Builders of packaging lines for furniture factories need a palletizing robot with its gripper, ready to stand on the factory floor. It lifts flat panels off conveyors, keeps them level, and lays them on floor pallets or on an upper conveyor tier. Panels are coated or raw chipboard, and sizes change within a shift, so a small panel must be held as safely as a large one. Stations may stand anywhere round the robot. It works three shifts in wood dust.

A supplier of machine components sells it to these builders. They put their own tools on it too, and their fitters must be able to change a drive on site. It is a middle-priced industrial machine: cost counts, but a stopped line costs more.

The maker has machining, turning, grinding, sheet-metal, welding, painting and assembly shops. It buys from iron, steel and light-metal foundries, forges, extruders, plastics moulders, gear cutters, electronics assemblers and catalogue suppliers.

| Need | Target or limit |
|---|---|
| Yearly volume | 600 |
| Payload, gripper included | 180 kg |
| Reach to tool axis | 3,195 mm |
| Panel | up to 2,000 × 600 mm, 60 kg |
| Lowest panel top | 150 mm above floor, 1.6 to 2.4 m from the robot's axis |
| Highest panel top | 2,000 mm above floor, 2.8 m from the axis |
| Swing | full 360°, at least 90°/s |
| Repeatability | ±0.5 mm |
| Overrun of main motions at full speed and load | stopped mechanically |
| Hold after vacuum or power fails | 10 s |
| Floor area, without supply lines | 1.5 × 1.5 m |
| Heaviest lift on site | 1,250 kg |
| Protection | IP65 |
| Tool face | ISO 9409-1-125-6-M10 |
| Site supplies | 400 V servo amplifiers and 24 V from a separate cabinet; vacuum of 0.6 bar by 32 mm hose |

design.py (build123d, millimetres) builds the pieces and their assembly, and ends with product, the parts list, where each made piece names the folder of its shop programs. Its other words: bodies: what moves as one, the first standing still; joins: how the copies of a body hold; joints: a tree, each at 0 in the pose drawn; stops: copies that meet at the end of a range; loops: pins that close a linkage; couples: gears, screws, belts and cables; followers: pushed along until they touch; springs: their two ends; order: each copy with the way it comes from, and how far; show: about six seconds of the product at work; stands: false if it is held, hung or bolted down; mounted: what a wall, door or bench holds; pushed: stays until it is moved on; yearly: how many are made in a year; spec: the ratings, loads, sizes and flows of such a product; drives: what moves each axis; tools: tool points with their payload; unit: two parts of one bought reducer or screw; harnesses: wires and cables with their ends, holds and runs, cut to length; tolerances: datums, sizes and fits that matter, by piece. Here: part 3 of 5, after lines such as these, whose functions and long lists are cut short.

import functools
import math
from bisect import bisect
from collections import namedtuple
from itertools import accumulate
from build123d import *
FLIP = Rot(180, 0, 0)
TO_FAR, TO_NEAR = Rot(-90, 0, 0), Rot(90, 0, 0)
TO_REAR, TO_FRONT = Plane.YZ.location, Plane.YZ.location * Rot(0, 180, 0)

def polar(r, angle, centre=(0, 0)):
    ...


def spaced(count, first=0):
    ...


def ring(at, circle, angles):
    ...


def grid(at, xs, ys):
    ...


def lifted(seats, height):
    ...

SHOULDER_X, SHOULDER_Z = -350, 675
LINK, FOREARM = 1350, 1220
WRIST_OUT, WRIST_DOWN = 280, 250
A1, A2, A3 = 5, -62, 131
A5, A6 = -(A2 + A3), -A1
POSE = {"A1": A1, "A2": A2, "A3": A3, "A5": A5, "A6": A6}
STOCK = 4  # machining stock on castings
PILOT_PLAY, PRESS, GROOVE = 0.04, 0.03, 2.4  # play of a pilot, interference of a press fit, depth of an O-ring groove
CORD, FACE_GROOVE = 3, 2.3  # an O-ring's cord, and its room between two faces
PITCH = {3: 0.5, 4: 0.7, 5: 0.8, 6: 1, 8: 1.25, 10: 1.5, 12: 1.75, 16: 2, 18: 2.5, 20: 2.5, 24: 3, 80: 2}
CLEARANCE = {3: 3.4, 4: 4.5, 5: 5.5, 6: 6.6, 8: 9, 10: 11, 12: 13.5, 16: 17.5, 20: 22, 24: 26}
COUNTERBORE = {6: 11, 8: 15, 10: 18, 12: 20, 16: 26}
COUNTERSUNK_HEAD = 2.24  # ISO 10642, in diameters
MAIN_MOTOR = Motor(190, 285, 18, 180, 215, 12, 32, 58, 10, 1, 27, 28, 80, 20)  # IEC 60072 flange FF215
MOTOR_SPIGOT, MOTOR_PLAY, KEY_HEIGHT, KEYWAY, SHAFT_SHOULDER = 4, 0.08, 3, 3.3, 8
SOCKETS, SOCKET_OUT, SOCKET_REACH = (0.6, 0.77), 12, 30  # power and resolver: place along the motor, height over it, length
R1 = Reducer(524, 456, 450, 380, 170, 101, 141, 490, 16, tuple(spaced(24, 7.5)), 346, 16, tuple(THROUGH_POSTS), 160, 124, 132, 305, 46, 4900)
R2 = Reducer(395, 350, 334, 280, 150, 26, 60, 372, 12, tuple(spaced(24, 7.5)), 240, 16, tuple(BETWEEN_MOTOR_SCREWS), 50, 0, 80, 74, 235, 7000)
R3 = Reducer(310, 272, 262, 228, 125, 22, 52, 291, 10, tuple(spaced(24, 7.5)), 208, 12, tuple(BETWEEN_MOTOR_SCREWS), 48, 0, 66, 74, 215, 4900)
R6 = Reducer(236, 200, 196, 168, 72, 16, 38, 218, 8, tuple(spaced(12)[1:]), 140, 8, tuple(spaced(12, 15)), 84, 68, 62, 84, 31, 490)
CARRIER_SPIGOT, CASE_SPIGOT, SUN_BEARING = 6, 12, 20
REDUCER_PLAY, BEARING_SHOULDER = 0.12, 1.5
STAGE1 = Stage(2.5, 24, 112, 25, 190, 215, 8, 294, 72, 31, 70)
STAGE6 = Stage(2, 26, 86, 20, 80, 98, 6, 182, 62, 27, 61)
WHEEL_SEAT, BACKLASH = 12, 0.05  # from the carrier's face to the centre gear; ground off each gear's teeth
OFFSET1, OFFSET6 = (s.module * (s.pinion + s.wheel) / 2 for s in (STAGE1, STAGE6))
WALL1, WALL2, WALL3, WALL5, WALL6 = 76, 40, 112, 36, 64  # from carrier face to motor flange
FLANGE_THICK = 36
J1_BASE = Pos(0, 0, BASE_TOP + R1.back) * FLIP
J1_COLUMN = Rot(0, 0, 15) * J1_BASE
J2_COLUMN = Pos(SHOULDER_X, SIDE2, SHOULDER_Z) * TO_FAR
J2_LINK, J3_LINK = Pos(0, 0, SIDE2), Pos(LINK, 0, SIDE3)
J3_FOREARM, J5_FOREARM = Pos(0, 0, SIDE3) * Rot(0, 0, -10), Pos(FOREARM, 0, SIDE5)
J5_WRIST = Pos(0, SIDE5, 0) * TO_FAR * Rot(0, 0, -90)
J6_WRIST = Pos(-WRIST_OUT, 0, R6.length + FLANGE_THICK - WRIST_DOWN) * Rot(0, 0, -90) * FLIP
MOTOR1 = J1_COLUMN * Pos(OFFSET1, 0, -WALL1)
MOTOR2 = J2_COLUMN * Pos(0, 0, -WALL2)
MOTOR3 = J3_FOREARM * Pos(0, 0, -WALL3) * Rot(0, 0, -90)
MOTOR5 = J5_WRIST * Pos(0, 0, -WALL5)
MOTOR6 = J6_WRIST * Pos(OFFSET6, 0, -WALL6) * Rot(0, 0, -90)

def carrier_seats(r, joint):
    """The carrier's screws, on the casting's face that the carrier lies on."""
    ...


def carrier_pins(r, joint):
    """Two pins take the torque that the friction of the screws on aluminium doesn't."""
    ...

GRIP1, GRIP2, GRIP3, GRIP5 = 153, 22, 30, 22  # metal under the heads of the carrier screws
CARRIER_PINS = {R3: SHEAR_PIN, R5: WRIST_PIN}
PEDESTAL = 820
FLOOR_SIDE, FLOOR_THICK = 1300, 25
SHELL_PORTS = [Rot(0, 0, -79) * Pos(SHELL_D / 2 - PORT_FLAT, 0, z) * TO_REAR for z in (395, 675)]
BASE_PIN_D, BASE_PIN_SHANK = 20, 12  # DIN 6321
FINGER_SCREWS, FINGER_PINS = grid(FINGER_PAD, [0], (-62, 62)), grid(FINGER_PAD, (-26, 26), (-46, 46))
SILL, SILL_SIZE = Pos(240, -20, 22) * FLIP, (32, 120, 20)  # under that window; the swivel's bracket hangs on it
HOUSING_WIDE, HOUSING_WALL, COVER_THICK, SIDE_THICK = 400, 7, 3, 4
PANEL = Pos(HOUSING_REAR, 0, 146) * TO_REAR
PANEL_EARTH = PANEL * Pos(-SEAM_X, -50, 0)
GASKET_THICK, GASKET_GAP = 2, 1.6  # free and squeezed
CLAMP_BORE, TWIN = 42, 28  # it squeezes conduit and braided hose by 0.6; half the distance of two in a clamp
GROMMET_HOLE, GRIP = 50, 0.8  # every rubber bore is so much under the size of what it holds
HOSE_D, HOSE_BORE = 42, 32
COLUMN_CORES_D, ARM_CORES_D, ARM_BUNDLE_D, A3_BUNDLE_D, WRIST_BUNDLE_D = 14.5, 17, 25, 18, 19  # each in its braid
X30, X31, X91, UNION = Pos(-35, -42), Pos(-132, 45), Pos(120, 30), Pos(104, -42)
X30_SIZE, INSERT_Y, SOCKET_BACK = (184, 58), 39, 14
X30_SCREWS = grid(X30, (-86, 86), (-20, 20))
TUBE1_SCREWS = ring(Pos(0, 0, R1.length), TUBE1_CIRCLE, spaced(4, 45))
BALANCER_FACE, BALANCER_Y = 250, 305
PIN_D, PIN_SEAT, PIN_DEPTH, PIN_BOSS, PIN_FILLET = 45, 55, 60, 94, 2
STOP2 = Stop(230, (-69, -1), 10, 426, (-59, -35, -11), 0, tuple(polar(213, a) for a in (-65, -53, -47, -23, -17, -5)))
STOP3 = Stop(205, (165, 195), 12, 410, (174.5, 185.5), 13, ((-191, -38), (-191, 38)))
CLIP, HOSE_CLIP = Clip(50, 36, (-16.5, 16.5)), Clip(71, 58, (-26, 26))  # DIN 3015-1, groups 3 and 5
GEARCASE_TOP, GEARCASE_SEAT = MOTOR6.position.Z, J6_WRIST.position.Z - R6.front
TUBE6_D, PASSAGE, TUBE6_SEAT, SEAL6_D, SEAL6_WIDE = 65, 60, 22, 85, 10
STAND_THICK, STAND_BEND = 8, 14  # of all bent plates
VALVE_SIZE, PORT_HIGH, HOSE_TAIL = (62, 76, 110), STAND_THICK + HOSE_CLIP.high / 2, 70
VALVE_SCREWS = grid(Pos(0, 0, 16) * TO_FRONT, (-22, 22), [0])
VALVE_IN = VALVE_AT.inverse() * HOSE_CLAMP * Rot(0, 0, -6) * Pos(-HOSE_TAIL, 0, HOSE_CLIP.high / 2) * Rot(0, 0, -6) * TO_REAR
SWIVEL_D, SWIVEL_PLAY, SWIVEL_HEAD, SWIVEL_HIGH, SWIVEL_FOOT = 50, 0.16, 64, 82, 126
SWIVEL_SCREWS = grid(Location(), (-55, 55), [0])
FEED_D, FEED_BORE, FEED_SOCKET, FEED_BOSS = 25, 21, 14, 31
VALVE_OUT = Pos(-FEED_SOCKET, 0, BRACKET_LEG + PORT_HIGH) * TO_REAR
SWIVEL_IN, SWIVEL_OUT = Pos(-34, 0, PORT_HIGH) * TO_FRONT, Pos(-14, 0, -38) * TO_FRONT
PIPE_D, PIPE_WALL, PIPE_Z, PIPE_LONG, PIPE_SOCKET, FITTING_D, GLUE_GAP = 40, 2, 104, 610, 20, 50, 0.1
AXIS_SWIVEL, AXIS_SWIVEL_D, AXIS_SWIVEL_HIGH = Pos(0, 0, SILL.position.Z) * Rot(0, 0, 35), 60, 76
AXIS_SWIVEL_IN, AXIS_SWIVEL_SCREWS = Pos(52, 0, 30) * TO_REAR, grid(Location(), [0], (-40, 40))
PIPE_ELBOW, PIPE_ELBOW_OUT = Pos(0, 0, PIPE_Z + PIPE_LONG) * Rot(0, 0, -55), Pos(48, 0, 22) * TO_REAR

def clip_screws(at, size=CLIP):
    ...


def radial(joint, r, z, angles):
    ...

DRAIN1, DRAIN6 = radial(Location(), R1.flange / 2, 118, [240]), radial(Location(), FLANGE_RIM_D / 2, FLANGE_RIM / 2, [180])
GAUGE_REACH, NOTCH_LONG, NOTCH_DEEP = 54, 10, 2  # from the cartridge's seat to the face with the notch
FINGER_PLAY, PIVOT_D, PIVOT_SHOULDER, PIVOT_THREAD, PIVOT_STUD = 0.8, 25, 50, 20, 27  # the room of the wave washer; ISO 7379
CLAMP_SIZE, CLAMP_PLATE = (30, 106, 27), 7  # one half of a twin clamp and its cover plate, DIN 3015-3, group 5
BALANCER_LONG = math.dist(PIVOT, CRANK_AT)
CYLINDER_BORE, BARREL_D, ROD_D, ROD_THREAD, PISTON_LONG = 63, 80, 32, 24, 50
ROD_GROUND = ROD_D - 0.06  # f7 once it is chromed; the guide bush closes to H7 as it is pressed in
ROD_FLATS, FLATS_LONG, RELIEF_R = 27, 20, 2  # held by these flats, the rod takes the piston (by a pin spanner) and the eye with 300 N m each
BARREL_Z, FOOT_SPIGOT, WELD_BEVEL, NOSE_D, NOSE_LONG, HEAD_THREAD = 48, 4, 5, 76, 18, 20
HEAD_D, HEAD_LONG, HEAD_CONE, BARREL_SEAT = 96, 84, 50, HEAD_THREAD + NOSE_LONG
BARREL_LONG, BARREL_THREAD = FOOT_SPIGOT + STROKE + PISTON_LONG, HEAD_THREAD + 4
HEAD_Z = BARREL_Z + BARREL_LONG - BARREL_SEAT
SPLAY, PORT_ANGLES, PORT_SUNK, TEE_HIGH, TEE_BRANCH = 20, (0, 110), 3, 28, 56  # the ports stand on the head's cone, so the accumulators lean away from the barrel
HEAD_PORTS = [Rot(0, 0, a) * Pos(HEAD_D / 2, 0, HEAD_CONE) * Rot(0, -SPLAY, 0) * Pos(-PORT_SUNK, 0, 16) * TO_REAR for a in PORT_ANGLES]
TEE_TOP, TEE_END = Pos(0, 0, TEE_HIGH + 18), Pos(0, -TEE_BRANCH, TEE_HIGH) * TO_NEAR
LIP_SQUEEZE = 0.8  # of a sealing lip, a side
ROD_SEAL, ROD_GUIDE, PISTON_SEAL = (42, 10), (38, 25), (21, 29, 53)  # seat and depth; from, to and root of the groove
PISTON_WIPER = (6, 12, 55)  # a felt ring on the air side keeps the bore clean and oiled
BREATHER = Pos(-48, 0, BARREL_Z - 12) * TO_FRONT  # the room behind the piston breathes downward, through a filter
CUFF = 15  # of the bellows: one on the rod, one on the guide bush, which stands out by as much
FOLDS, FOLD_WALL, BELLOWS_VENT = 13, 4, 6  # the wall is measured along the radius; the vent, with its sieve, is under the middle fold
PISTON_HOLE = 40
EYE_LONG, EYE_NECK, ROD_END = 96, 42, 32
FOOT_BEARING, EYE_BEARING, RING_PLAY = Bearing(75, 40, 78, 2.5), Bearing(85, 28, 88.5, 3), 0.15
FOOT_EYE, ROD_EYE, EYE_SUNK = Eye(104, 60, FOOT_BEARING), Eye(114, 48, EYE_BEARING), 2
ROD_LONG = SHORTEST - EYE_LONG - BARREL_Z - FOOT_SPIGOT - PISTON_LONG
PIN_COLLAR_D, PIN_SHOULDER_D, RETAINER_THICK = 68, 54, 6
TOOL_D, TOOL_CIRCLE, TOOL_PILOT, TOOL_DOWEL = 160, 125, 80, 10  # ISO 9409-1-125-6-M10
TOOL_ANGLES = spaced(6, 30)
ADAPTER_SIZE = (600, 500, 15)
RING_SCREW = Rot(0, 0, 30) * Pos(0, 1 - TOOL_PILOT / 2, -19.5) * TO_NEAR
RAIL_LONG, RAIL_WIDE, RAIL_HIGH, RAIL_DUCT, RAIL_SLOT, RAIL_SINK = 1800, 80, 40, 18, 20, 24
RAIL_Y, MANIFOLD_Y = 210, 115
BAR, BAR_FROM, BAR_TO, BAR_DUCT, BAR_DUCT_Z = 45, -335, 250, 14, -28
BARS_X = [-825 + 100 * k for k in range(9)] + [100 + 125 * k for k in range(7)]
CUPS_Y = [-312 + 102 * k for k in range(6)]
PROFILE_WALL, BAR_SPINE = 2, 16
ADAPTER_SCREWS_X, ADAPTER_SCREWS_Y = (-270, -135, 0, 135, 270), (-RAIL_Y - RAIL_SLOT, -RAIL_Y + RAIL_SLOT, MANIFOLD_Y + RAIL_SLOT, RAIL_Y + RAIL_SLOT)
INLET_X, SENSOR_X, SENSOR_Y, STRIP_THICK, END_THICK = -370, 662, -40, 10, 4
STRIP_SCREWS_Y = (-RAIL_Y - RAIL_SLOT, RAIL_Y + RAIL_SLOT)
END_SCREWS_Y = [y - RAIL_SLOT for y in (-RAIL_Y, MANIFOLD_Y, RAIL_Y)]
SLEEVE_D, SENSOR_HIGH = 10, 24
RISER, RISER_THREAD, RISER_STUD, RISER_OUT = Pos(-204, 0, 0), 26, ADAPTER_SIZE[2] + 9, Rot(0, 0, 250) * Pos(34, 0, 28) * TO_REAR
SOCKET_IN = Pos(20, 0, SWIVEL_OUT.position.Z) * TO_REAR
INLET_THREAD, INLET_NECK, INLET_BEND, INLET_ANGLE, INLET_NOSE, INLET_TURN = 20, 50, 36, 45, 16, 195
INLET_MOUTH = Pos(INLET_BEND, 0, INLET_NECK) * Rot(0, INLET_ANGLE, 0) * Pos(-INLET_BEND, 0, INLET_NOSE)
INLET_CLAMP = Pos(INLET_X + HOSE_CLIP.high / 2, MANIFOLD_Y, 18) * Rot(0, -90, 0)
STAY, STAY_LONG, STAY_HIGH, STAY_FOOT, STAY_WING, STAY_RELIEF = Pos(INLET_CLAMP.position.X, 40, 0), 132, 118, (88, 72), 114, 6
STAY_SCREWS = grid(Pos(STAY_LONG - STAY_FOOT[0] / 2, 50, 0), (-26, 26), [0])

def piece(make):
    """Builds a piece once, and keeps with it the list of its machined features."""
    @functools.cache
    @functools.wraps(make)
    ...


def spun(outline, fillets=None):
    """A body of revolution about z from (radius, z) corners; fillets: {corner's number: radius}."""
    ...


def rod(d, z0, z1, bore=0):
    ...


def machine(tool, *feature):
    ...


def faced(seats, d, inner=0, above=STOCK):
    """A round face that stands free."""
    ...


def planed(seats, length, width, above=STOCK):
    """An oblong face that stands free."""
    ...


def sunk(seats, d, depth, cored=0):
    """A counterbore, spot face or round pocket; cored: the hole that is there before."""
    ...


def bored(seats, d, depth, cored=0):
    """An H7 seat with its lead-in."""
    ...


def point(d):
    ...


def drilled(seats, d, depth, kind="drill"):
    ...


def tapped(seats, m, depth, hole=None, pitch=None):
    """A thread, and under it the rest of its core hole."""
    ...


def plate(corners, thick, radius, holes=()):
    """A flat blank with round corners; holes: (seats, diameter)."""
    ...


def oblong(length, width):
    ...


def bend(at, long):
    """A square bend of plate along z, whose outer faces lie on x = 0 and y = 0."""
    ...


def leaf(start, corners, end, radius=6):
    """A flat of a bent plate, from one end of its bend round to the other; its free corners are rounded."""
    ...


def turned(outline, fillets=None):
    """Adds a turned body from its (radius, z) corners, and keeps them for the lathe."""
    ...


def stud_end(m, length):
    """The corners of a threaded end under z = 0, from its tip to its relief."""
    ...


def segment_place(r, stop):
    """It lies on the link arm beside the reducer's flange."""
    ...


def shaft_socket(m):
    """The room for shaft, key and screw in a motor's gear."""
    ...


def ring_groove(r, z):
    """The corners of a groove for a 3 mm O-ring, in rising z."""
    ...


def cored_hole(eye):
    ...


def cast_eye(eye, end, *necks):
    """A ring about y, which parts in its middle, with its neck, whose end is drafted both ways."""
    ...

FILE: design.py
def bearing_seat(eye):
    """Bearing and ring go in from the near side."""
    b, half, over = eye.bearing, eye.wide / 2 - EYE_SUNK, BARREL_D / 2 - FOOT_EYE.wide / 2 + EYE_SUNK
    mouth, groove = lifted([TO_NEAR], half), b.ring + RING_PLAY
    sunk(lifted(mouth, over + STOCK + 1), b.d + 8, over + STOCK + 1, cored_hole(eye))
    sunk(mouth, b.d - 8, eye.wide + STOCK, cored_hole(eye))
    bored(mouth, b.d, half + b.wide / 2, b.d - 8)
    machine(rod(b.groove, -groove, 0), "groove", lifted([TO_NEAR], b.wide / 2 + groove), b.groove, groove, None)


def foot_casting():
    r, end = BARREL_D / 2, BARREL_Z + FOOT_SPIGOT + STOCK
    neck = spun([(0, 18), (22, 18), (r, BARREL_Z - 10), (r, end + 1), (0, end + 1)], {2: 12})
    return cast_eye(FOOT_EYE, end, neck, BREATHER * spun([(0, STOCK), (10.5, STOCK - 0.5), (11, -22), (0, -22)]))


@piece
def make_balancer_foot():
    floor, spigot = Pos(0, 0, BARREL_Z + FOOT_SPIGOT), CYLINDER_BORE - 0.1
    with BuildPart() as part:
        add(foot_casting())
        faced([floor], BARREL_D + 2)
        machine(rod(BARREL_D + 2, 0, FOOT_SPIGOT, spigot), "band", lifted([floor], -FOOT_SPIGOT), BARREL_D, FOOT_SPIGOT, spigot)
        drilled([floor * Pos(-27, 0, 0)], 5, 15)
        sunk(lifted([BREATHER], STOCK + 1), 34, STOCK + 1)
        tapped([BREATHER], 12, 10, 13, 1.5)
        drilled([BREATHER], 6, 21)
        bearing_seat(FOOT_EYE)
    return part.part


@piece
def make_balancer_head():
    r, thread, nose, seal, way, guide = HEAD_D / 2, BARREL_D / 2, NOSE_D / 2, ROD_SEAL[0] / 2, ROD_D / 2 + 0.25, ROD_GUIDE[0] / 2
    core, tip, land = thread - PITCH[BARREL_D] / 2, r - (HEAD_LONG - HEAD_CONE) * math.tan(math.radians(SPLAY)), BARREL_SEAT + ROD_SEAL[1]
    with BuildPart() as part:
        turned([(thread + 1, 0), (r - 3, 0), (r, 5), (r, HEAD_CONE), (tip, HEAD_LONG), (guide + 1, HEAD_LONG), (guide, HEAD_LONG - 1), (guide, HEAD_LONG - ROD_GUIDE[1]), (way, HEAD_LONG - ROD_GUIDE[1]),
                (way, land), (seal, land), (seal, BARREL_SEAT + 1), (seal + 1, BARREL_SEAT), (nose, BARREL_SEAT), (nose, HEAD_THREAD + 6), (core, HEAD_THREAD + 4), (core, HEAD_THREAD), (thread, HEAD_THREAD), (thread, 1)])
        sunk(lifted(HEAD_PORTS, PORT_SUNK + 1), 34, PORT_SUNK + 1)
        tapped(HEAD_PORTS, 18, 12, 14.5, 1.5)
        drilled([Pos(Vector(at.position.X, at.position.Y).normalized() * 27) * Pos(0, 0, BARREL_SEAT) * FLIP for at in HEAD_PORTS], 7, 22)
        drilled(radial(Location(), r, HEAD_CONE - 6, (55, 235)), 8, 9)  # for a hook spanner
    return part.part


@piece
def make_barrel():
    bore, r, nose, end = CYLINDER_BORE / 2, BARREL_D / 2, NOSE_D / 2 - 0.03, BARREL_LONG
    with BuildPart() as part:
        turned([(bore + 1, 0), (r - WELD_BEVEL, 0), (r, WELD_BEVEL), (r, end - NOSE_LONG - 2), (nose, end - NOSE_LONG), *ring_groove(nose, end - 8), (nose, end - 2), (nose - 1, end), (bore + 1, end), (bore, end - 3), (bore, 3)])
    return part.part


@piece
def make_piston():
    r, bore = CYLINDER_BORE / 2 - 0.05, ROD_THREAD / 2
    core, end, floor = bore - PITCH[ROD_THREAD] / 2, PISTON_LONG - ROD_END - 3, PISTON_LONG - PISTON_HOLE
    blind_hole = [(bore, PISTON_LONG), (bore, end), (core, end), (core, floor), (0, floor - point(2 * core))]  # no oil gets past by the thread
    grooves = [corner for low, high, root in (PISTON_WIPER, PISTON_SEAL) for corner in ((r, low), (root / 2, low), (root / 2, high), (r, high))]
    with BuildPart() as part:
        turned([(0, 0), (r - 1, 0), (r, 1), *grooves, (r, PISTON_LONG - 1), (r - 1, PISTON_LONG), *blind_hole])
        drilled(ring(FLIP, 40, spaced(2)), 8, 10)  # for a pin spanner
    return part.part


@piece
def make_piston_rod():
    end = [*stud_end(ROD_THREAD, ROD_END), (ROD_GROUND / 2 - 1, 0), (ROD_GROUND / 2, 3)]
    with BuildPart() as part:
        turned(end + [(r, ROD_LONG - z) for r, z in reversed(end)], dict.fromkeys((4, 5, 10, 11), RELIEF_R))
        planed(radial(Location(), ROD_FLATS / 2, ROD_LONG + 1 - FLATS_LONG / 2, spaced(2)), ROD_D, FLATS_LONG + 2, (ROD_D - ROD_FLATS) / 2)
    return part.part


def eye_casting():
    r, end = EYE_NECK / 2, EYE_LONG + STOCK
    return cast_eye(ROD_EYE, end, spun([(0, 44), (r + 2.5, 44), (r, end + 1), (0, end + 1)]))


@piece
def make_rod_eye():
    end = Pos(0, 0, EYE_LONG)
    with BuildPart() as part:
        add(eye_casting())
        bearing_seat(ROD_EYE)
        faced([end], EYE_NECK + 4)
        tapped([end], ROD_THREAD, ROD_END + 5, ROD_END + 11)
    return part.part


def pin_end(b):
    """From a balancer pin's casting to the outer face of its bearing."""
    return BALANCER_Y - BALANCER_FACE + b.wide / 2


@piece
def make_balancer_pin(b):
    """At 44 kN it is bent with 150 MPa at its seat and 100 at its journal. It ends short, so that the retainer clamps the bearing."""
    seat, journal, collar, neck = PIN_SEAT / 2 + PRESS, PIN_D / 2 - 0.01, PIN_COLLAR_D / 2, PIN_SHOULDER_D / 2
    shoulder, end, tip, hole = pin_end(b) - b.wide, pin_end(b) - 0.5, 2 - PIN_DEPTH, CLEARANCE[12] / 2
    with BuildPart() as part:
        turned([(hole, tip), (seat - 1, tip), (seat, tip + 2), (seat, 0), (collar, 0), (collar, 8), (neck, 26), (neck, shoulder), (journal, shoulder), (journal, end - 2), (journal - 1, end), (hole, end)], {3: PIN_FILLET, 8: 1})
    return part.part


@piece
def make_retainer():
    with BuildPart() as part:
        add(rod(PIN_SHOULDER_D, 0, RETAINER_THICK, CLEARANCE[12]))
    return part.part


# ---------------------------------------------------------------- gripper
def t_slot():
    """A slot of 8 for a sliding nut; its mouth lies on y = 0."""
    half = [(4, 1), (4, -3), (8, -3), (8, -7), (4, -11)]
    return Face(Wire.make_polygon([(-x, y) for x, y in half] + half[::-1]))


def rail_section(duct=False):
    """A light slotted profile; that of the manifold has a round duct in place of the middle chamber."""
    with BuildSketch() as sketch:
        with Locations((0, -RAIL_HIGH / 2)):
            RectangleRounded(RAIL_WIDE, RAIL_HIGH, 3)
            if duct:
                Circle(RAIL_DUCT / 2, mode=Mode.SUBTRACT)
            else:
                RectangleRounded(20, RAIL_HIGH - 2 * PROFILE_WALL, 2, mode=Mode.SUBTRACT)
            with GridLocations(RAIL_WIDE - 8 - 2 * PROFILE_WALL, RAIL_HIGH - 8 - 2 * PROFILE_WALL, 2, 2):
                RectangleRounded(8, 8, 1, mode=Mode.SUBTRACT)
            with GridLocations(2 * RAIL_SLOT, 1, 2, 1):
                Circle(3.375, mode=Mode.SUBTRACT)
        for side in (-1, 1):
            mouths = (Pos(side * RAIL_SLOT, 0), Pos(side * RAIL_SLOT, -RAIL_HIGH) * Rot(0, 0, 180), Pos(side * RAIL_WIDE / 2, -RAIL_HIGH / 2) * Rot(0, 0, -90 * side))
            add([at * t_slot() for at in mouths], mode=Mode.SUBTRACT)
    return sketch.face()


def rail_ends():
    return [Pos(s * RAIL_LONG / 2, -RAIL_SLOT, -RAIL_HIGH / 2) * turn for s, turn in ((-1, TO_FRONT), (1, TO_REAR))]


@piece
def make_rail():
    with BuildPart() as part:
        extrude(Plane.YZ * rail_section(), RAIL_LONG / 2, both=True)
        screws = grid(Location(), BARS_X, [RAIL_SLOT])
        sunk(screws, COUNTERBORE[8], RAIL_SINK)
        drilled(lifted(screws, -RAIL_SINK), CLEARANCE[8], RAIL_HIGH - RAIL_SINK + 1)
        tapped(rail_ends(), 8, 20)
    return part.part


@piece
def make_manifold():
    with BuildPart() as part:
        extrude(Plane.YZ * rail_section(duct=True), RAIL_LONG / 2, both=True)
        drilled(grid(Pos(0, 0, -RAIL_HIGH) * FLIP, BARS_X, [0]), SLEEVE_D, 15)
        tapped([Pos(INLET_X, 0, 0)], INLET_THREAD, 18, 21, 1.5)
        tapped(rail_ends(), 8, 20)
    return part.part


def bar_section():
    """A square tube with a spine, which holds the duct and takes the threads."""
    with BuildSketch() as sketch:
        with Locations((0, -BAR / 2)):
            RectangleRounded(BAR, BAR, 4)
            with GridLocations((BAR + BAR_SPINE) / 2 - PROFILE_WALL, 1, 2, 1):
                RectangleRounded((BAR - BAR_SPINE) / 2 - PROFILE_WALL, BAR - 2 * PROFILE_WALL, 2, mode=Mode.SUBTRACT)
        with Locations((0, BAR_DUCT_Z)):
            Circle(BAR_DUCT / 2 + PROFILE_WALL)
            Circle(BAR_DUCT / 2, mode=Mode.SUBTRACT)
    return sketch.face()


@piece
def make_cross_bar():
    with BuildPart() as part:
        extrude(Plane.XZ.offset(-BAR_TO) * bar_section(), BAR_TO - BAR_FROM)
        tapped(grid(Location(), [0], (RAIL_SLOT - RAIL_Y, RAIL_SLOT + RAIL_Y)), 8, 16, 18)
        drilled([Pos(0, MANIFOLD_Y, 0)], SLEEVE_D, -BAR_DUCT_Z - 1)
        tapped([Pos(0, y, -BAR) * FLIP for y in CUPS_Y], 10, 15, 18)
    return part.part


@piece
def make_adapter_plate():
    long, wide, thick = ADAPTER_SIZE
    top = Pos(0, 0, thick)
    with BuildPart() as part:
        with BuildSketch():
            RectangleRounded(long, wide, 12)
            Circle(TOOL_PILOT / 2 - 2, mode=Mode.SUBTRACT)
            with PolarLocations(142, 4, 45):
                SlotOverall(72, 26, mode=Mode.SUBTRACT)
            with Locations(RISER):
                Circle(RISER_THREAD / 2 + 0.5, mode=Mode.SUBTRACT)
        extrude(amount=thick)
        bored([top], TOOL_PILOT, thick + 0.5, TOOL_PILOT - 4)
        drilled(grid(top, ADAPTER_SCREWS_X, ADAPTER_SCREWS_Y), CLEARANCE[8], thick + 1)
        drilled(ring(top, TOOL_CIRCLE, TOOL_ANGLES), CLEARANCE[10], thick + 1)
        drilled(ring(top, TOOL_CIRCLE, [0]), TOOL_DOWEL, thick + 2, "ream")
        tapped([top * STAY * s for s in STAY_SCREWS], 8, thick + 3)
    return part.part


def inlet_bracket_leaves():
    """The web as it stands, the foot as it hangs from its bend toward -y, and the wing toward -x."""
    corner, heel = STAND_BEND + STAND_THICK, STAY_LONG - STAY_FOOT[0]
    toe, tip, low = corner - STAY_FOOT[1], corner - STAY_WING, corner + STAY_RELIEF
    with BuildSketch() as web:
        Polygon((corner, low), (heel - STAY_RELIEF, low), (heel, corner), (STAY_LONG, corner), (STAY_LONG, STAY_HIGH), (corner, STAY_HIGH), align=None)
        fillet(web.vertices().sort_by_distance((STAY_LONG, STAY_HIGH, 0))[0], 10)
    return (web.face(), leaf((heel, 0), [(heel, toe), (STAY_LONG, toe)], (STAY_LONG, 0)),
            leaf((0, STAY_HIGH), [(-36, STAY_HIGH), (tip, 36), (tip, 2), (-20, 2), (-8, low)], (0, low)))


@piece
def make_inlet_bracket():
    web, foot, wing = inlet_bracket_leaves()
    corner = STAND_BEND + STAND_THICK
    with BuildPart() as part:
        extrude(Plane.XZ * web, STAND_THICK, dir=(0, 1, 0))
        add([bend(Plane.YZ.offset(STAY_LONG - STAY_FOOT[0]), STAY_FOOT[0]), bend(Plane.XY.offset(corner + STAY_RELIEF), STAY_HIGH - corner - STAY_RELIEF)])
        extrude(Pos(0, corner, 0) * FLIP * foot, STAND_THICK, dir=(0, 0, 1))
        extrude(Pos(0, corner, 0) * Rot(0, 0, -90) * TO_NEAR * wing, STAND_THICK, dir=(1, 0, 0))
        drilled(lifted(STAY_SCREWS, STAND_THICK), CLEARANCE[8], STAND_THICK + 1)
        tapped(clip_screws(STAY.inverse() * INLET_CLAMP, HOSE_CLIP), 6, STAND_THICK + 2)
    return part.part


@piece
def make_centring_ring():
    bore, r = SWIVEL_D / 2, (TOOL_PILOT + 3 * PRESS) / 2
    with BuildPart() as part:
        turned([(bore, -24), (TOOL_PILOT / 2 - 1, -24), (TOOL_PILOT / 2 - 1, -15), (r, -12), (r, -2), (r - 0.08, 0), (r - 0.08, 6), (r - 1, 7), (bore + 1, 7), (bore, 6)])
        tapped([RING_SCREW], 5, 17)
    return part.part


@piece
def make_end_plate():
    return plate(oblong(2 * RAIL_Y + RAIL_WIDE, RAIL_HIGH), END_THICK, 3, [(grid(Location(), END_SCREWS_Y, [0]), CLEARANCE[8])])


@piece
def make_sensor_strip():
    with BuildPart() as part:
        add(plate(oblong(32, 2 * RAIL_Y + RAIL_WIDE), STRIP_THICK, 4))
        drilled(grid(Pos(0, 0, STRIP_THICK), [0], STRIP_SCREWS_Y), CLEARANCE[8], STRIP_THICK + 1)
        tapped([Pos(0, SENSOR_Y, STRIP_THICK)], 18, STRIP_THICK + 3, pitch=1)
    return part.part


# ---------------------------------------------------------------- bought: servo motors, flange face at z = 0
def motor_inside(m):
    """Outside diameter, z from, z to and bore of each part that sits in the housing."""
    journal, wide = m.shaft + 3, m.shaft / 2
    return {"stator": (0.76 * m.square, -0.56 * m.length, -wide - 14, 0.46 * m.square),
            "bearing": (2 * journal, -wide - 6, -6, journal + 0.06),
            "brake": (0.62 * m.square, -0.84 * m.length, -0.7 * m.length, journal + 1),
            "resolver": (0.36 * m.square, -0.96 * m.length, -0.87 * m.length, 21)}


def motor_bearings(m):
    return [Location(), Pos(0, 0, -0.57 * m.length)]


def socket_mouth(m, k):
    return Pos(m.square / 2 + SOCKET_OUT, m.plugs * SOCKET_REACH, -SOCKETS[k] * m.length) * (TO_FAR if m.plugs > 0 else TO_NEAR)


def motor_eye(m):
    """The M8 for an eyebolt, on a motor that is too heavy to lift by hand."""
    return [Pos(0, 5 - m.square / 2, -0.56 * m.length) * TO_NEAR] * (m is MAIN_MOTOR)


def motor_outline(m, less, deeper):
    """A square, fluted at its corners for the screws and their key."""
    flute = m.circle / math.sqrt(8) - m.screw - deeper
    with BuildSketch() as sketch:
        Rectangle(m.square - less, m.square - less)
        with GridLocations(2 * flute + m.square, 2 * flute + m.square, 2, 2):
            RectangleRounded(m.square, m.square, m.screw, mode=Mode.SUBTRACT)
        fillet(sketch.vertices().sort_by_distance((0, 0, 0))[-8:], 5)
    return sketch.face()


@piece
def make_motor_housing(m):
    inside, seam = motor_inside(m), 0.68 * m.length
    with BuildPart() as part:
        with BuildSketch():
            RectangleRounded(m.square, m.square, 14)
            with PolarLocations(m.circle / 2, 4, 45):
                Circle(CLEARANCE[m.screw] / 2, mode=Mode.SUBTRACT)
        extrude(amount=-m.flange)
        extrude(motor_outline(m, 24, 9), 3 - m.length)
        fillet(part.edges().group_by(Axis.Z)[0], 3)
        extrude(Pos(0, 0, -seam) * (motor_outline(m, 20, 7) - motor_outline(m, 28, 11)), -3, dir=(0, 0, 1), mode=Mode.SUBTRACT)
        extrude(motor_outline(m, 10, 0), -seam)
        add(spun([(0, -m.length), (14, -m.length), (17, 3 - m.length), (0, 3 - m.length)]))
        add(spun([(0, 0), ((m.pilot - MOTOR_PLAY) / 2, 0), ((m.pilot - MOTOR_PLAY) / 2, MOTOR_SPIGOT - 0.5), (m.pilot / 2 - 0.5, MOTOR_SPIGOT), (0, MOTOR_SPIGOT)]))
        for k in (0, 1):
            with Locations((m.square / 2 + SOCKET_OUT + 14, 0, -SOCKETS[k] * m.length)):
                Box(44, 26, 28, align=(Align.MAX, Align.CENTER, Align.CENTER))
            add(socket_mouth(m, k) * rod(23, -SOCKET_REACH, 0))
        add([rod(*inside[name][:3]) for name in ("stator", "brake", "resolver")], mode=Mode.SUBTRACT)
        add([at * rod(*inside["bearing"][:3]) for at in motor_bearings(m)], mode=Mode.SUBTRACT)
        add([rod(m.shaft + 4, -0.9 * m.length, MOTOR_SPIGOT), *(at * rod(8, -12, 0) for at in motor_eye(m))], mode=Mode.SUBTRACT)
    return part.part


@piece
def make_rotor(m):
    _, back, front, bore = motor_inside(m)["stator"]
    journal, r = (m.shaft + 3) / 2, m.shaft / 2
    with BuildPart() as part:
        add(spun([(0, -0.95 * m.length), (10, -0.95 * m.length), (10, -0.85 * m.length), (journal, -0.85 * m.length), (journal, back + 12), (bore / 2 - 1, back + 12), (bore / 2 - 1, front - 12),
                  (journal, front - 12), (journal, SHAFT_SHOULDER), (r, SHAFT_SHOULDER), (r, m.shaft_length - 1), (r - 1, m.shaft_length), (0, m.shaft_length)]))
        with BuildSketch(Plane.YZ):
            with Locations((0, m.shaft_length - 20)):
                SlotOverall(36, m.key - 0.02, rotation=90)
        extrude(amount=r + KEY_HEIGHT)
        add(rod(m.screw, m.shaft_length - 2.4 * m.screw, m.shaft_length), mode=Mode.SUBTRACT)  # centre thread DIN 332
    return part.part


@piece
def make_sleeve(d, z0, z1, bore=0):
    return rod(d, z0, z1, bore)


# ---------------------------------------------------------------- bought: cycloidal reducers
Inside = namedtuple("Inside", "plate race seal pin post post_r journal spur")
RING_PINS, ECCENTRIC, CASE_END = 40, 1, 8
SPUR, DISCS = (0.29, 0.38), ((0.4, 0.55), (0.56, 0.71))  # shares of the length


def reducer_inside(r):
    plate_thick, race, post = 0.28 * r.length, r.carrier + 0.6 * (r.body - r.carrier), 0.08 * r.carrier
    return Inside(plate_thick, race, (plate_thick - CASE_END) / 3, (race - r.carrier) / 3, post, (r.carrier - post) / 2 - 2, (r.crank - r.sun / 2) * 0.7, 2 * r.crank - r.sun - 1)


def pilot_ring_z(r):
    return r.front - 4 if r is R6 else r.back + CASE_SPIGOT / 2


def reducer_threads(r):
    """The tapped holes of a carrier: seats, size, depth."""
    if r is R1:
        return TUBE1_SCREWS, 6, 15
    return ring(Pos(0, 0, r.length) if r is R6 else FLIP, r.carrier_circle, r.carrier_angles), r.carrier_screw, 2 * r.carrier_screw


def posts(r, gap=0):
    i = reducer_inside(r)
    with BuildSketch() as sketch:
        for a in spaced(3, 60):
            SlotArc(Edge.make_three_point_arc(*(polar(i.post_r, a + b) for b in (-24, 0, 24))), i.post + 2 * gap)
    return sketch.faces()


@piece
def make_reducer_case(r):
    i, pilot, end = reducer_inside(r), (r.pilot - REDUCER_PLAY) / 2, r.length - CASE_END
    flange, land = [(r.flange / 2, r.front), (r.flange / 2, r.back)], i.race / 2 - BEARING_SHOULDER
    between_bearings = [(i.race / 2, r.length - i.plate), (land, r.length - i.plate), (land, i.plate), (i.race / 2, i.plate)]
    if r is R6:
        outside = [(pilot, CASE_END), *ring_groove(pilot, pilot_ring_z(r)), (pilot, r.front), *flange, (r.body / 2, r.back), (r.body / 2, end)]
    else:
        outside = [(r.body / 2, CASE_END), (r.body / 2, r.front), *flange, (pilot, r.back), *ring_groove(pilot, pilot_ring_z(r)), (pilot, r.back + CASE_SPIGOT - 1), (r.body / 2 - 1, r.back + CASE_SPIGOT), (r.body / 2 - 1, end)]
    with BuildPart() as part:
        add(spun([(i.race / 2, CASE_END), *outside, (i.race / 2, end), *between_bearings]))
        if r is R1:
            add(DRAIN1[0] * spun([(0, 1), (6, 1), (6, -13), (5, -13), (5, -60), (0, -60)]), mode=Mode.SUBTRACT)
        with BuildSketch(Plane.XY.offset(DISCS[0][0] * r.length)):
            with PolarLocations(i.race / 2, RING_PINS, 1):
                Circle(i.pin / 2)
        extrude(amount=(DISCS[1][1] - DISCS[0][0]) * r.length)
        add([at * rod(CLEARANCE[r.case_screw], r.front, r.back) for at in ring(Location(), r.case_circle, r.case_angles)], mode=Mode.SUBTRACT)
    return part.part


@piece
def make_reducer_carrier(r):
    i, d = reducer_inside(r), r.carrier - REDUCER_PLAY
    seats, m, depth = reducer_threads(r)
    with BuildPart() as part:
        extrude(posts(r), r.length, dir=(0, 0, 1))
        add([rod(d, 0, i.plate, r.sun + (SUN_BEARING if r.hollow else 3)), rod(d, r.length - i.plate, r.length, r.hollow or r.sun)])
        add([at * rod(d + 2, CASE_END + i.seal - PILOT_PLAY, i.plate, r.carrier - 2 * BEARING_SHOULDER) for at in both_ends(r)], mode=Mode.SUBTRACT)
        add([at * rod(i.journal, i.plate * 0.6, r.length - i.plate * 0.6) for at in ring(Location(), 2 * r.crank, spaced(3))], mode=Mode.SUBTRACT)
        add([at * rod(m, -depth, 0) for at in seats], mode=Mode.SUBTRACT)
        if pin := CARRIER_PINS.get(r):
            add([at * rod(pin.d, 0, pin.length / 2 + 1) for at in carrier_pins(r, Location())], mode=Mode.SUBTRACT)
        if r is R1:
            for hole in (rod(CLEARANCE[16], 0, r.length), rod(COUNTERBORE[16], GRIP1, r.length)):
                add([at * hole for at in carrier_seats(r, Location())], mode=Mode.SUBTRACT)
    return part.part


@piece
def make_crankshaft(r):
    i = reducer_inside(r)
    with BuildPart() as part:
        add(rod(i.journal, i.plate * 0.6, r.length - i.plate * 0.6))
        add(rod(i.spur, *(s * r.length for s in SPUR)))
        add([Pos(side * ECCENTRIC, 0, 0) * rod(1.3 * i.journal, a * r.length, b * r.length) for side, (a, b) in zip((1, -1), DISCS)])
    return part.part


@piece
def make_cycloid_disc(r):
    i, lobes = reducer_inside(r), RING_PINS - 1
    tip = (i.race - i.pin) / 2 - ECCENTRIC - 0.3
    step = 90 / lobes
    with BuildPart() as part:
        with BuildSketch():
            add(Face(Wire([Edge.make_three_point_arc(polar(tip - ECCENTRIC, (2 * k - 1) * step), polar(tip - 2 * ECCENTRIC * (k % 2), 2 * k * step), polar(tip - ECCENTRIC, (2 * k + 1) * step)) for k in range(2 * lobes)])))
            Circle(max(r.hollow, r.sun * (not r.hollow)) / 2 + 3, mode=Mode.SUBTRACT)
            with PolarLocations(r.crank, 3):
                Circle(0.65 * i.journal, mode=Mode.SUBTRACT)
            add(posts(r, ECCENTRIC + 0.3), mode=Mode.SUBTRACT)
        extrude(amount=(DISCS[0][1] - DISCS[0][0]) * r.length)
    return part.part


def disc_places(r):
    return [Pos(side * ECCENTRIC, 0, a * r.length) for side, (a, _) in zip((1, -1), DISCS)]


def both_ends(r):
    return [Location(), Pos(0, 0, r.length) * FLIP]


def sealed_ends(r):
    """The ends that lie in the open. The other has no seal: there the oil passes the main bearing, to and from the plugs."""
    motor_end, far_end = both_ends(r)
    return {R1: [motor_end, far_end], R6: [far_end]}.get(r, [motor_end])


def make_main_bearing(r):
    i = reducer_inside(r)
    return make_sleeve(i.race, CASE_END + i.seal, i.plate, r.carrier - 2 * BEARING_SHOULDER + PILOT_PLAY)


@piece
def make_lip_seal(d, z0, z1, bore):
    lip = (d - bore) / 8
    return spun([(bore / 2, z0), (d / 2, z0), (d / 2, z1), (d / 2 - lip, z1), (d / 2 - lip, (z0 + z1) / 2), (bore / 2 + lip, (z0 + z1) / 2), (bore / 2 + lip, z1), (bore / 2, z1)])


def make_reducer_seal(r):
    i = reducer_inside(r)
    return make_lip_seal(i.race, CASE_END, CASE_END + i.seal, r.carrier - 0.6)

@piece
def make_input_gear(r, m, wall):
    with BuildPart() as part:
        add(rod(r.sun, SHAFT_SHOULDER - wall, SPUR[1] * r.length))
        add(Pos(0, 0, -wall) * shaft_socket(m), mode=Mode.SUBTRACT)
    return part.part


def sun_screws(stage):
    return ring(Pos(0, 0, -WHEEL_SEAT) * FLIP, stage.circle, spaced(6))


@piece
def make_sun(r, stage):
    with BuildPart() as part:
        add(rod(r.sun, -WHEEL_SEAT, SPUR[1] * r.length, r.hollow))
        add([rod(r.sun + 6, z, z + 3, r.hollow) for z in (-1, reducer_inside(r).plate - 3)])
        add(rod(stage.circle + 2.5 * stage.screw, -WHEEL_SEAT, -1, r.hollow))
        add(rod(stage.bore - PILOT_PLAY, -WHEEL_SEAT - stage.width, -WHEEL_SEAT, stage.bore - 12))
        add([at * rod(stage.screw, 1 - WHEEL_SEAT, 0) for at in sun_screws(stage)], mode=Mode.SUBTRACT)
    return part.part


def make_sun_bearing(r):
    return make_sleeve(r.sun + SUN_BEARING, 2, reducer_inside(r).plate - 3, r.sun + 0.06)


# ---------------------------------------------------------------- bought: small parts
HEADS = {3: (5.5, 2.5), 4: (7, 3), 5: (8.5, 4), 6: (10, 5), 8: (13, 6), 10: (16, 8), 12: (18, 10), 16: (24, 14)}  # ISO 4762: head, key


def hexagon(across, z0, z1):
    with BuildPart() as part:
        with BuildSketch(Plane.XY.offset(z0)):
            RegularPolygon(across / 2, 6, major_radius=False)
        extrude(amount=z1 - z0)
    return part.part


@piece
def make_screw(m, length):
    head, key = HEADS[m]
    with BuildPart() as part:
        add(spun([(0, -length), (m / 2 - 0.5, -length), (m / 2, 0.5 - length), (m / 2, 0), (head / 2, 0), (head / 2, 0.9 * m), (head / 2 - 0.1 * m, m), (0, m)]))
        add(hexagon(key, 0.45 * m, m), mode=Mode.SUBTRACT)
    return part.part


@piece
def make_gear_screw(m):
    head, length = COUNTERSUNK_HEAD * m / 2, 2.5 * m
    with BuildPart() as part:
        add(spun([(0, -length), (0.4 * m, -length), (m / 2, 0.1 * m - length), (m / 2, m / 2 - head), (head, 0), (0, 0)]))
        add(hexagon(round(0.65 * m), -0.36 * m, 0), mode=Mode.SUBTRACT)
    return part.part


@piece
def make_spring_pin(pin):
    r, half = (pin.d + PRESS) / 2, pin.length / 2
    with BuildPart() as part:
        add(spun([(r - pin.wall, -half), (r - 0.5, -half), (r, 2 - half), (r, half - 2), (r - 0.5, half), (r - pin.wall, half)]))
        Box(pin.d, 0.8, pin.length, align=(Align.MIN, Align.CENTER, Align.CENTER), mode=Mode.SUBTRACT)
    return part.part


@piece
def make_inner_ring(b):
    r, half = PIN_D / 2, b.wide / 2
    return spun([(r, -half), (PIN_SHOULDER_D / 2 + 2, -half), (PIN_SHOULDER_D / 2 + 2, half), (r, half)], {0: 1.1, 3: 1.1})


def make_outer_ring(b):
    return make_sleeve(b.d + PRESS, -b.wide / 2, b.wide / 2, PIN_SHOULDER_D + 4 + PILOT_PLAY)


@piece
def make_retaining_ring(b):
    with BuildPart() as part:
        add(rod(b.groove, 0, b.ring, b.groove - 12))
        Box(b.groove, 18, b.ring, align=(Align.MIN, Align.CENTER, Align.MIN), mode=Mode.SUBTRACT)
    return part.part


@piece
def make_hex_head(m, length, across, high, bore=0):
    with BuildPart() as part:
        add(hexagon(across, 0, high))
        if length:
            add(rod(m, -length, 0))
        if bore:
            add(rod(bore, -length, high), mode=Mode.SUBTRACT)
    return part.part


@piece
def make_shoulder_screw():
    r, top = PIVOT_D / 2 - 0.03, PIVOT_SHOULDER + 16
    with BuildPart() as part:
        add(spun([(0, -PIVOT_STUD), (PIVOT_THREAD / 2, -PIVOT_STUD), (PIVOT_THREAD / 2, 0), (r, 0), (r, PIVOT_SHOULDER), (18, PIVOT_SHOULDER), (18, top), (0, top)]))
        add(hexagon(12, top - 9, top), mode=Mode.SUBTRACT)
    return part.part


@piece
def make_set_screw(m, length):
    with BuildPart() as part:
        add(spun([(0, -length), (0.35 * m, -length), (m / 2, 0.15 * m - length), (m / 2, 0), (0, 0)]))
        add(hexagon(m / 2, -0.6 * m, 0), mode=Mode.SUBTRACT)
    return part.part


@piece
def make_locating_pin(flattened):
    """DIN 6321, form B or C; the flattened one takes up the error in the distance between the two."""
    head, shank = (BASE_PIN_D - PILOT_PLAY) / 2, (BASE_PIN_SHANK + PRESS) / 2
    with BuildPart() as part:
        add(spun([(0, 0), (head, 0), (head, 19), (head - 1.6, 25), (0, 25)]))
        if flattened:
            with BuildSketch():
                Polygon((7, 0), (0, 15), (-7, 0), (0, -15), align=None)
            extrude(amount=25, mode=Mode.INTERSECT)
        add(spun([(0, -12), (shank - 1, -12), (shank, -10), (shank, 0), (0, 0)]))
    return part.part


@piece
def make_dowel(d, length):
    r, c = (d + PRESS / 2) / 2, d / 10
    return spun([(0, 0), (r - c, 0), (r, c), (r, length - c), (r - c, length), (0, length)])


@piece
def make_o_ring(bore):
    with BuildPart() as part:
        Torus((bore + CORD) / 2, CORD / 2)
    return part.part


@piece
def make_gauge_cartridge():
    """Its spring holds the pin back, 1 clear of the other link; the probe pushes it out by up to 5."""
    tip = 1 - GAUGE_REACH
    with BuildPart() as part:
        add(spun([(0, tip), (2, tip + 3), (2, tip + 6), (5, tip + 6), (5, -9), (6, -9), (6, 0), (9, 0), (9, 8), (12, 8), (12, 26), (0, 26)], {10: 3}))
        add(hexagon(22, 0, 7))
    return part.part


@piece
def make_breather():
    with BuildPart() as part:
        add([rod(12, -9, 0), hexagon(19, 0, 6), spun([(0, 6), (13, 6), (13, 24), (0, 24)], {2: 4})])
        add([rod(7, -9, 18), *(at * rod(3, -12, 1) for at in radial(Location(), 13, 12, spaced(4)))], mode=Mode.SUBTRACT)  # its filter isn't drawn
    return part.part


@piece
def make_clamp_half():
    with BuildPart() as part:
        Box(*CLAMP_SIZE, align=(Align.CENTER, Align.CENTER, Align.MIN))
        fillet(part.edges().filter_by(Axis.Z), 3)
        add([Pos(0, y, CLAMP_SIZE[2]) * TO_REAR * rod(CLAMP_BORE, -30, 30) for y in (-TWIN, TWIN)] + [rod(CLEARANCE[8], 0, CLAMP_SIZE[2])], mode=Mode.SUBTRACT)
    return part.part


@piece
def make_clamp_plate():
    return plate(oblong(CLAMP_SIZE[0], CLAMP_SIZE[1] - 4), CLAMP_PLATE, 3, [([Location()], CLEARANCE[8])])


@piece
def make_clip(bore, size=CLIP):
    """Its two halves are drawn as one"""
    with BuildPart() as part:
        Box(30, size.long, size.high, align=(Align.CENTER, Align.CENTER, Align.MIN))
        fillet(part.edges().filter_by(Axis.Z), 6)
        add([Pos(0, 0, size.high / 2) * TO_REAR * rod(bore, -20, 20)] + [at * rod(CLEARANCE[6], 0, size.high) for at in clip_screws(Location(), size)], mode=Mode.SUBTRACT)
    return part.part


@piece
def make_grommet(bundle):
    """The cores of a bundle are cast in resin where they pass it."""
    r, lip, bore, back = GROMMET_HOLE / 2 + (1.2 if bundle == HOSE_D else 2.4), GROMMET_HOLE / 2 + 3.4, (bundle - GRIP) / 2, -HOUSING_WALL - 12
    return spun([(bore, 3), (bore, back), (lip, back), (lip, -HOUSING_WALL), (r, -HOUSING_WALL), (r, 0), (r + 1, 0), (r - 1, 3)])


@piece
def make_insert(bundle, seat=CLAMP_BORE, long=CLAMP_SIZE[0]):
    """A slit rubber sleeve between a bundle and its clamp, with a collar at each end."""
    r, bore, end = (seat + GRIP) / 2, (bundle - GRIP) / 2, long / 2
    half = [(r, end), (r + 2, end), (r + 2, end + 3), (bore + 2, end + 3), (bore, end)]
    return spun(half + [(x, -z) for x, z in reversed(half)])


@piece
def make_conduit_end():
    """It shares a clamp with the conduit's last ribs, and grips the cables where they leave it."""
    r, bore, end = (CLAMP_BORE + GRIP) / 2, (ARM_BUNDLE_D - GRIP) / 2, CLAMP_SIZE[0] / 2
    return spun([(bore, 1), (r, 1), (r, end), (r + 2, end), (r + 2, end + 3), (bore + 2, end + 3), (bore, end)])


@piece
def make_motor_connector():
    long, wide = X30_SIZE
    with BuildPart() as part:
        add(plate(oblong(long, wide), 5, 4, [([X30.inverse() * s for s in X30_SCREWS], CLEARANCE[4])]))
        with BuildSketch(Plane.XY.offset(-COVER_THICK)):
            RectangleRounded(long - 26, wide - 14, 4)
        extrude(amount=34)
        with BuildSketch(Plane.XY.offset(14)):
            with GridLocations(2 * INSERT_Y, 1, 2, 1):
                Rectangle(68, 34)
        extrude(amount=20, mode=Mode.SUBTRACT)
    return part.part


def air_way(mouth, depth, bore=HOSE_BORE):
    """The bore of a hose port."""
    return mouth * rod(bore, -depth, 0)


def pipe_way(floor, depth):
    """The socket of a feed pipe, and the bore behind it."""
    r = FEED_D / 2 + GLUE_GAP
    return floor * spun([(0, -depth), (FEED_BORE / 2, -depth), (FEED_BORE / 2, 0), (r, 0), (r, FEED_SOCKET), (0, FEED_SOCKET)])


@piece
def make_panel_socket(d, hose=False):
    """A round socket or hose union with its nut, as it sits in the connector plate."""
    with BuildPart() as part:
        add(rod(d, -SOCKET_BACK, 22))
        add(hexagon(d + 5, 0, 5))
        add(air_way(Pos(0, 0, 22), SOCKET_BACK + 22) if hose else rod(d - 4, 10, 22), mode=Mode.SUBTRACT)
    return part.part


@piece
def make_tee():
    """Stud and lock nut at z = 0, a port on top, and a long branch toward -y for the accumulator."""
    top = TEE_TOP.position.Z
    with BuildPart() as part:
        add([spun([(0, -11), (9, -11), (9, 11), (14, 11), (14, top), (0, top)], {3: 2, 4: 3}), hexagon(24, 0, 8)])
        add([TEE_END * rod(22, -TEE_BRANCH, 0), TEE_END * hexagon(27, -18, 0)])
        add([rod(8, -11, top), TEE_TOP * rod(12, -12, 0), TEE_END * rod(7, -TEE_BRANCH, 0), TEE_END * rod(18, -14, 0)], mode=Mode.SUBTRACT)
    return part.part


@piece
def make_accumulator():
    with BuildPart() as part:
        add(spun([(0, -12), (9, -12), (9, 0), (15, 0), (15, 20), (57, 20), (57, 165), (14, 165), (14, 186), (0, 186)], {5: 40, 6: 40}))
        add([hexagon(36, 0, 14), rod(117, 90, 96)])
        add(spun([(0, -12), (4, -12), (4, 32), (48, 32), (48, 153), (0, 153)], {3: 34, 4: 34}), mode=Mode.SUBTRACT)
    return part.part


@piece
def make_pressure_gauge():
    return spun([(0, -10), (6, -10), (6, 0), (9, 0), (9, 8), (26, 8), (26, 32), (23, 32), (23, 30), (0, 30)], {5: 4})


@piece
def make_bellows():
    """Each end has a cuff, 1 under the size of its seat, with a band clip."""
    long, guide, shank = BALANCER_LONG - EYE_LONG - FLATS_LONG - HEAD_Z - HEAD_LONG, (ROD_GUIDE[0] - 1) / 2, (ROD_D - 1) / 2
    outside = [(40 if k % 2 else 25, CUFF + (long - 2 * CUFF) * k / (2 * FOLDS)) for k in range(2 * FOLDS + 1)]
    inside = [(r - FOLD_WALL, z) for r, z in reversed(outside)]
    crest, middle = outside[FOLDS]
    with BuildPart() as part:
        add(spun([(guide, 0), (25, 0), *outside, (25, long), (shank, long), (shank, long + 2 - CUFF), *inside, (guide, CUFF - 2)]))
        add(Pos(-crest, 0, middle) * TO_FRONT * rod(BELLOWS_VENT, -3 * FOLD_WALL, 1), mode=Mode.SUBTRACT)
    return part.part


@piece
def make_suction_cup():
    return spun([(1, 9), (1, -14), (9, -18), (8, -26), (19, -34), (21, -34), (12, -25), (19, -19), (10, -12), (9, 0), (5, 0), (5, 9)])


@piece
def make_bar_cap():
    r = BAR_DUCT / 2
    with BuildPart() as part:
        with BuildSketch():
            with Locations((0, -BAR / 2 - BAR_DUCT_Z)):
                RectangleRounded(BAR, BAR, 4)
        extrude(amount=4)
        add(spun([(0, -8), (r, -8), (r + LIP_SQUEEZE, -5), (r, -5), (r + LIP_SQUEEZE, -2), (r, -2), (r, 0), (0, 0)]))
    return part.part


@piece
def make_slot_nut(xs):
    with BuildPart() as part:
        with BuildSketch(Plane.YZ):
            Polygon((-7.6, -3), (-7.6, -6.8), (-3.8, -10.6), (3.8, -10.6), (7.6, -6.8), (7.6, -3), align=None)
        extrude(amount=xs[-1] + 11, both=True)
        add([Pos(x, 0, 0) * rod(8, -11, 0) for x in xs], mode=Mode.SUBTRACT)
    return part.part


@piece
def make_vacuum_valve():
    deep, _, high = VALVE_SIZE
    with BuildPart() as part:
        Box(*VALVE_SIZE, align=(Align.MAX, Align.CENTER, Align.MIN))
        fillet(part.edges(), 8)
        add(VALVE_IN * rod(HOSE_D + 2, -80, 0))
        add([air_way(VALVE_IN, 88), pipe_way(VALVE_OUT, 16), Pos(-deep / 2 - 4, 0, 0) * rod(36, 30, high - 8), *(at * rod(CLEARANCE[6], 0, deep) for at in VALVE_SCREWS)], mode=Mode.SUBTRACT)
    return part.part


@piece
def make_swivel_head():
    with BuildPart() as part:
        with BuildSketch():
            SlotOverall(SWIVEL_FOOT, 30)
            with Locations(*SWIVEL_SCREWS):
                Circle(CLEARANCE[5] / 2, mode=Mode.SUBTRACT)
        extrude(amount=6)
        add([spun([(0, 0), (SWIVEL_HEAD / 2, 0), (SWIVEL_HEAD / 2, SWIVEL_HIGH), (0, SWIVEL_HIGH)], {2: 4}), SWIVEL_IN * rod(FEED_BOSS, -10, FEED_SOCKET)])
        add([rod(TUBE6_D + 5, 0, 3), rod(30.06, 0, 52), pipe_way(SWIVEL_IN, 30)], mode=Mode.SUBTRACT)
    return part.part


@piece
def make_swivel_stem():
    top, r = WRIST_DOWN + GEARCASE_TOP, SWIVEL_D / 2
    with BuildPart() as part:
        add(spun([(0, -54), (r - 1, -54), (r - SWIVEL_PLAY / 2, -52), (r - SWIVEL_PLAY / 2, 7), (r + 2, 7), (r + 2, 12), (20, 19), (20, top), (15, top), (15, top + 30), (11, top + 30), (11, -51), (0, -51)]))
        add(pipe_way(SWIVEL_OUT, 14), mode=Mode.SUBTRACT)
    return part.part


@piece
def make_bulkhead_elbow():
    r = HOSE_D / 2 + 3
    with BuildPart() as part:
        add([spun([(0, -RISER_STUD), (RISER_THREAD / 2, -RISER_STUD), (RISER_THREAD / 2, 0), (r, 0), (r, 56), (0, 56)], {4: 5}), RISER_OUT * rod(HOSE_D + 2, -34, 0)])
        add([rod(FEED_BORE, -RISER_STUD, 36), air_way(RISER_OUT, 38)], mode=Mode.SUBTRACT)
    return part.part


@piece
def make_pipe_socket():
    """The nut of the bulkhead elbow, under the adapter plate."""
    top, low = -ADAPTER_SIZE[2], SOCKET_IN.position.Z - 16
    with BuildPart() as part:
        add([hexagon(36, low, top), SOCKET_IN * rod(FEED_BOSS, -20, FEED_SOCKET)])
        add([rod(RISER_THREAD, -RISER_STUD - 1, top), rod(FEED_BORE + 1, low + 4, top), pipe_way(SOCKET_IN, 20)], mode=Mode.SUBTRACT)
    return part.part


@piece
def make_inlet():
    r, bore = HOSE_D / 2, HOSE_BORE / 2
    with BuildPart() as part:
        add([hexagon(36, 0, 12), spun([(0, -11), (INLET_THREAD / 2, -11), (INLET_THREAD / 2, 12), (r, 12), (r, INLET_NECK), (0, INLET_NECK)])])
        add(spun([(0, -11), (8, -11), (8, 12), (bore, 24), (bore, INLET_NECK), (0, INLET_NECK)]), mode=Mode.SUBTRACT)
        revolve(part.faces().sort_by(Axis.Z)[-1], Axis((INLET_BEND, 0, INLET_NECK), (0, 1, 0)), INLET_ANGLE)
        add(INLET_MOUTH * rod(HOSE_D + 6, -INLET_NOSE - 1, 0, HOSE_BORE + 1))
    return part.part


@piece
def make_axis_swivel_body():
    with BuildPart() as part:
        with BuildSketch():
            SlotOverall(98, 30, rotation=90)
            with Locations(*AXIS_SWIVEL_SCREWS):
                Circle(CLEARANCE[5] / 2, mode=Mode.SUBTRACT)
        extrude(amount=6)
        add([spun([(0, 0), (AXIS_SWIVEL_D / 2, 0), (AXIS_SWIVEL_D / 2, AXIS_SWIVEL_HIGH), (0, AXIS_SWIVEL_HIGH)], {2: 4}), AXIS_SWIVEL_IN * rod(HOSE_D + 2, -36, 0)])
        add([rod(PIPE_D - 2 * PIPE_WALL, 10, AXIS_SWIVEL_HIGH), rod(45.06, AXIS_SWIVEL_HIGH - 24, AXIS_SWIVEL_HIGH), air_way(AXIS_SWIVEL_IN, 52)], mode=Mode.SUBTRACT)
    return part.part


@piece
def make_axis_swivel_rotor():
    bore, r, neck, floor = PIPE_D / 2 - PIPE_WALL, FITTING_D / 2, AXIS_SWIVEL_HIGH + 1, PIPE_Z - SILL.position.Z
    mouth = floor + PIPE_SOCKET
    return spun([(bore, neck - 24), (22.5, neck - 24), (22.5, neck), (r, neck), (r, mouth), (PIPE_D / 2 + 1, mouth), (PIPE_D / 2 + GLUE_GAP, mouth - 1), (PIPE_D / 2 + GLUE_GAP, floor), (bore, floor)], {4: 3})


@piece
def make_pipe_elbow():
    r = FITTING_D / 2
    with BuildPart() as part:
        add([spun([(0, -PIPE_SOCKET), (r, -PIPE_SOCKET), (r, 50), (0, 50)], {1: 3, 2: 5}), PIPE_ELBOW_OUT * rod(HOSE_D + 2, -48, 0)])
        add([rod(PIPE_D + 2 * GLUE_GAP, -PIPE_SOCKET, 0), rod(PIPE_D - 2 * PIPE_WALL, 0, 42), air_way(PIPE_ELBOW_OUT, 48)], mode=Mode.SUBTRACT)
    return part.part


@piece
def make_panel_sensor():
    with BuildPart() as part:
        add([rod(18, -50, 14), hexagon(24, 0, 4), rod(12, 0, SENSOR_HIGH)])
    return part.part


# ---------------------------------------------------------------- where everything stands
SCREWS = {  # ISO 4762, class 10.9: thread, length
    "Earth screw": (8, 16), "Bond screw": (5, 16), "Housing screw": (8, 20), "Side screw": (6, 16), "Plate screw": (5, 12), "Connector screw": (4, 12), "Board screw": (3, 6),
    "Holder screw": (16, 45), "Dog screw": (12, 35), "Block screw": (6, 65), "A1 gear screw": (8, 35), "A1 case screw": (16, 65), "A1 carrier screw": (16, 180), "A2 case screw": (12, 55),
    "A2 carrier screw": (16, 45), "A3 case screw": (10, 45), "A3 carrier screw": (12, 50), "A5 case screw": (8, 40), "A5 carrier screw": (8, 35),
    "A6 gear screw": (6, 30), "A6 case screw": (8, 40), "A6 carrier screw": (8, 35), "Main motor screw": (12, 35), "Wrist motor screw": (8, 25),
    "Tube screw": (6, 20), "Conduit carrier screw": (10, 25), "A2 stop screw": (10, 55), "A3 stop screw": (12, 45), "Cover screw": (6, 12),
    "Clamp screw": (8, 70), "Post screw": (8, 160), "Clip screw": (6, 45), "Bracket screw": (8, 20), "Column pin screw": (12, 160),
    "Crank pin screw": (12, 150), "Tool screw": (10, 30), "Adapter screw": (8, 25), "Bar screw": (8, 30), "End screw": (8, 20), "Valve screw": (6, 70), "Hose clamp screw": (6, 65), "Stay screw": (8, 20),
    "Swivel screw": (5, 16), "Strip screw": (8, 20), "Seal screw": (6, 16), "Sill screw": (8, 25), "Stand screw": (8, 20), "Jaw screw": (6, 45), "Saddle screw": (6, 20),
}


def screw(name):
    return make_screw(*SCREWS[name])


def on(frame, seats, lift=0):
    return [frame * s for s in lifted(seats, lift)]


def crank_places(r):
    return [Pos(polar(r.crank, a)) for a in spaced(3)]


SUPPLY_PORT, TANK_PORT = on(Pos(0, 0, FLOOR_THICK) * Rot(0, 0, 90), SHELL_PORTS)
BASE = Pos(0, 0, PEDESTAL)
COLUMN = BASE * Rot(0, 0, -A1)
ARM = COLUMN * Pos(SHOULDER_X, 0, SHOULDER_Z) * TO_FAR * Rot(0, 0, 180 - A2)
FORE = ARM * Pos(LINK, 0, 0) * Rot(0, 0, -A3)
WRIST = FORE * Pos(FOREARM, 0, 0) * Rot(0, 0, 180 - A5) * TO_NEAR
TOOL = WRIST * Pos(-WRIST_OUT, 0, -WRIST_DOWN) * Rot(0, 0, -A6)
LINKS = {"base": BASE, "column": COLUMN, "link": ARM, "forearm": FORE, "wrist": WRIST, "tool": TOOL}
CASE1, CASE2, CASE3, CASE5, CASE6 = BASE * J1_BASE, ARM * J2_LINK, ARM * J3_LINK, FORE * J5_FOREARM, WRIST * J6_WRIST
CARRIER1, CARRIER2, CARRIER3, CARRIER5 = COLUMN * J1_COLUMN, COLUMN * J2_COLUMN, FORE * J3_FOREARM, WRIST * J5_WRIST
CARRIER6 = TOOL * Pos(0, 0, R6.length + FLANGE_THICK) * FLIP
FLANGE_DRAIN = CARRIER6 * Pos(0, 0, R6.length) * DRAIN6[0] * Pos(0, 0, -0.5)  # sunk, so that it passes the gauge pin
MAIN_PLACES, WRIST_PLACES = [COLUMN * MOTOR1, COLUMN * MOTOR2, FORE * MOTOR3], [WRIST * MOTOR5, WRIST * MOTOR6]
MOTORS = dict(zip(POSE, MAIN_PLACES + WRIST_PLACES))
ROTORS = {**MOTORS, "A1": CARRIER1 * Pos(OFFSET1, 0, -WALL1) * Rot(0, 0, 180 / STAGE1.pinion), "A3": CARRIER3 * Pos(0, 0, -WALL3), "A6": CASE6 * Pos(OFFSET6, 0, -WALL6) * Rot(0, 0, 180 / STAGE6.pinion)}
PLATE, PLATE_BOND = BASE * PANEL * Pos(0, 0, GASKET_GAP), BASE * PANEL_EARTH * Pos(0, 0, GASKET_GAP + COVER_THICK)
SEGMENT2, SEGMENT3 = CASE2 * segment_place(R2, STOP2), CASE3 * segment_place(R3, STOP3)
STOP_DOWELS = [*on(BASE, FINGER_PINS), *(SEGMENT2 * Pos(p) for p in STOP2.pins), *(SEGMENT3 * Pos(p) for p in STOP3.pins)]
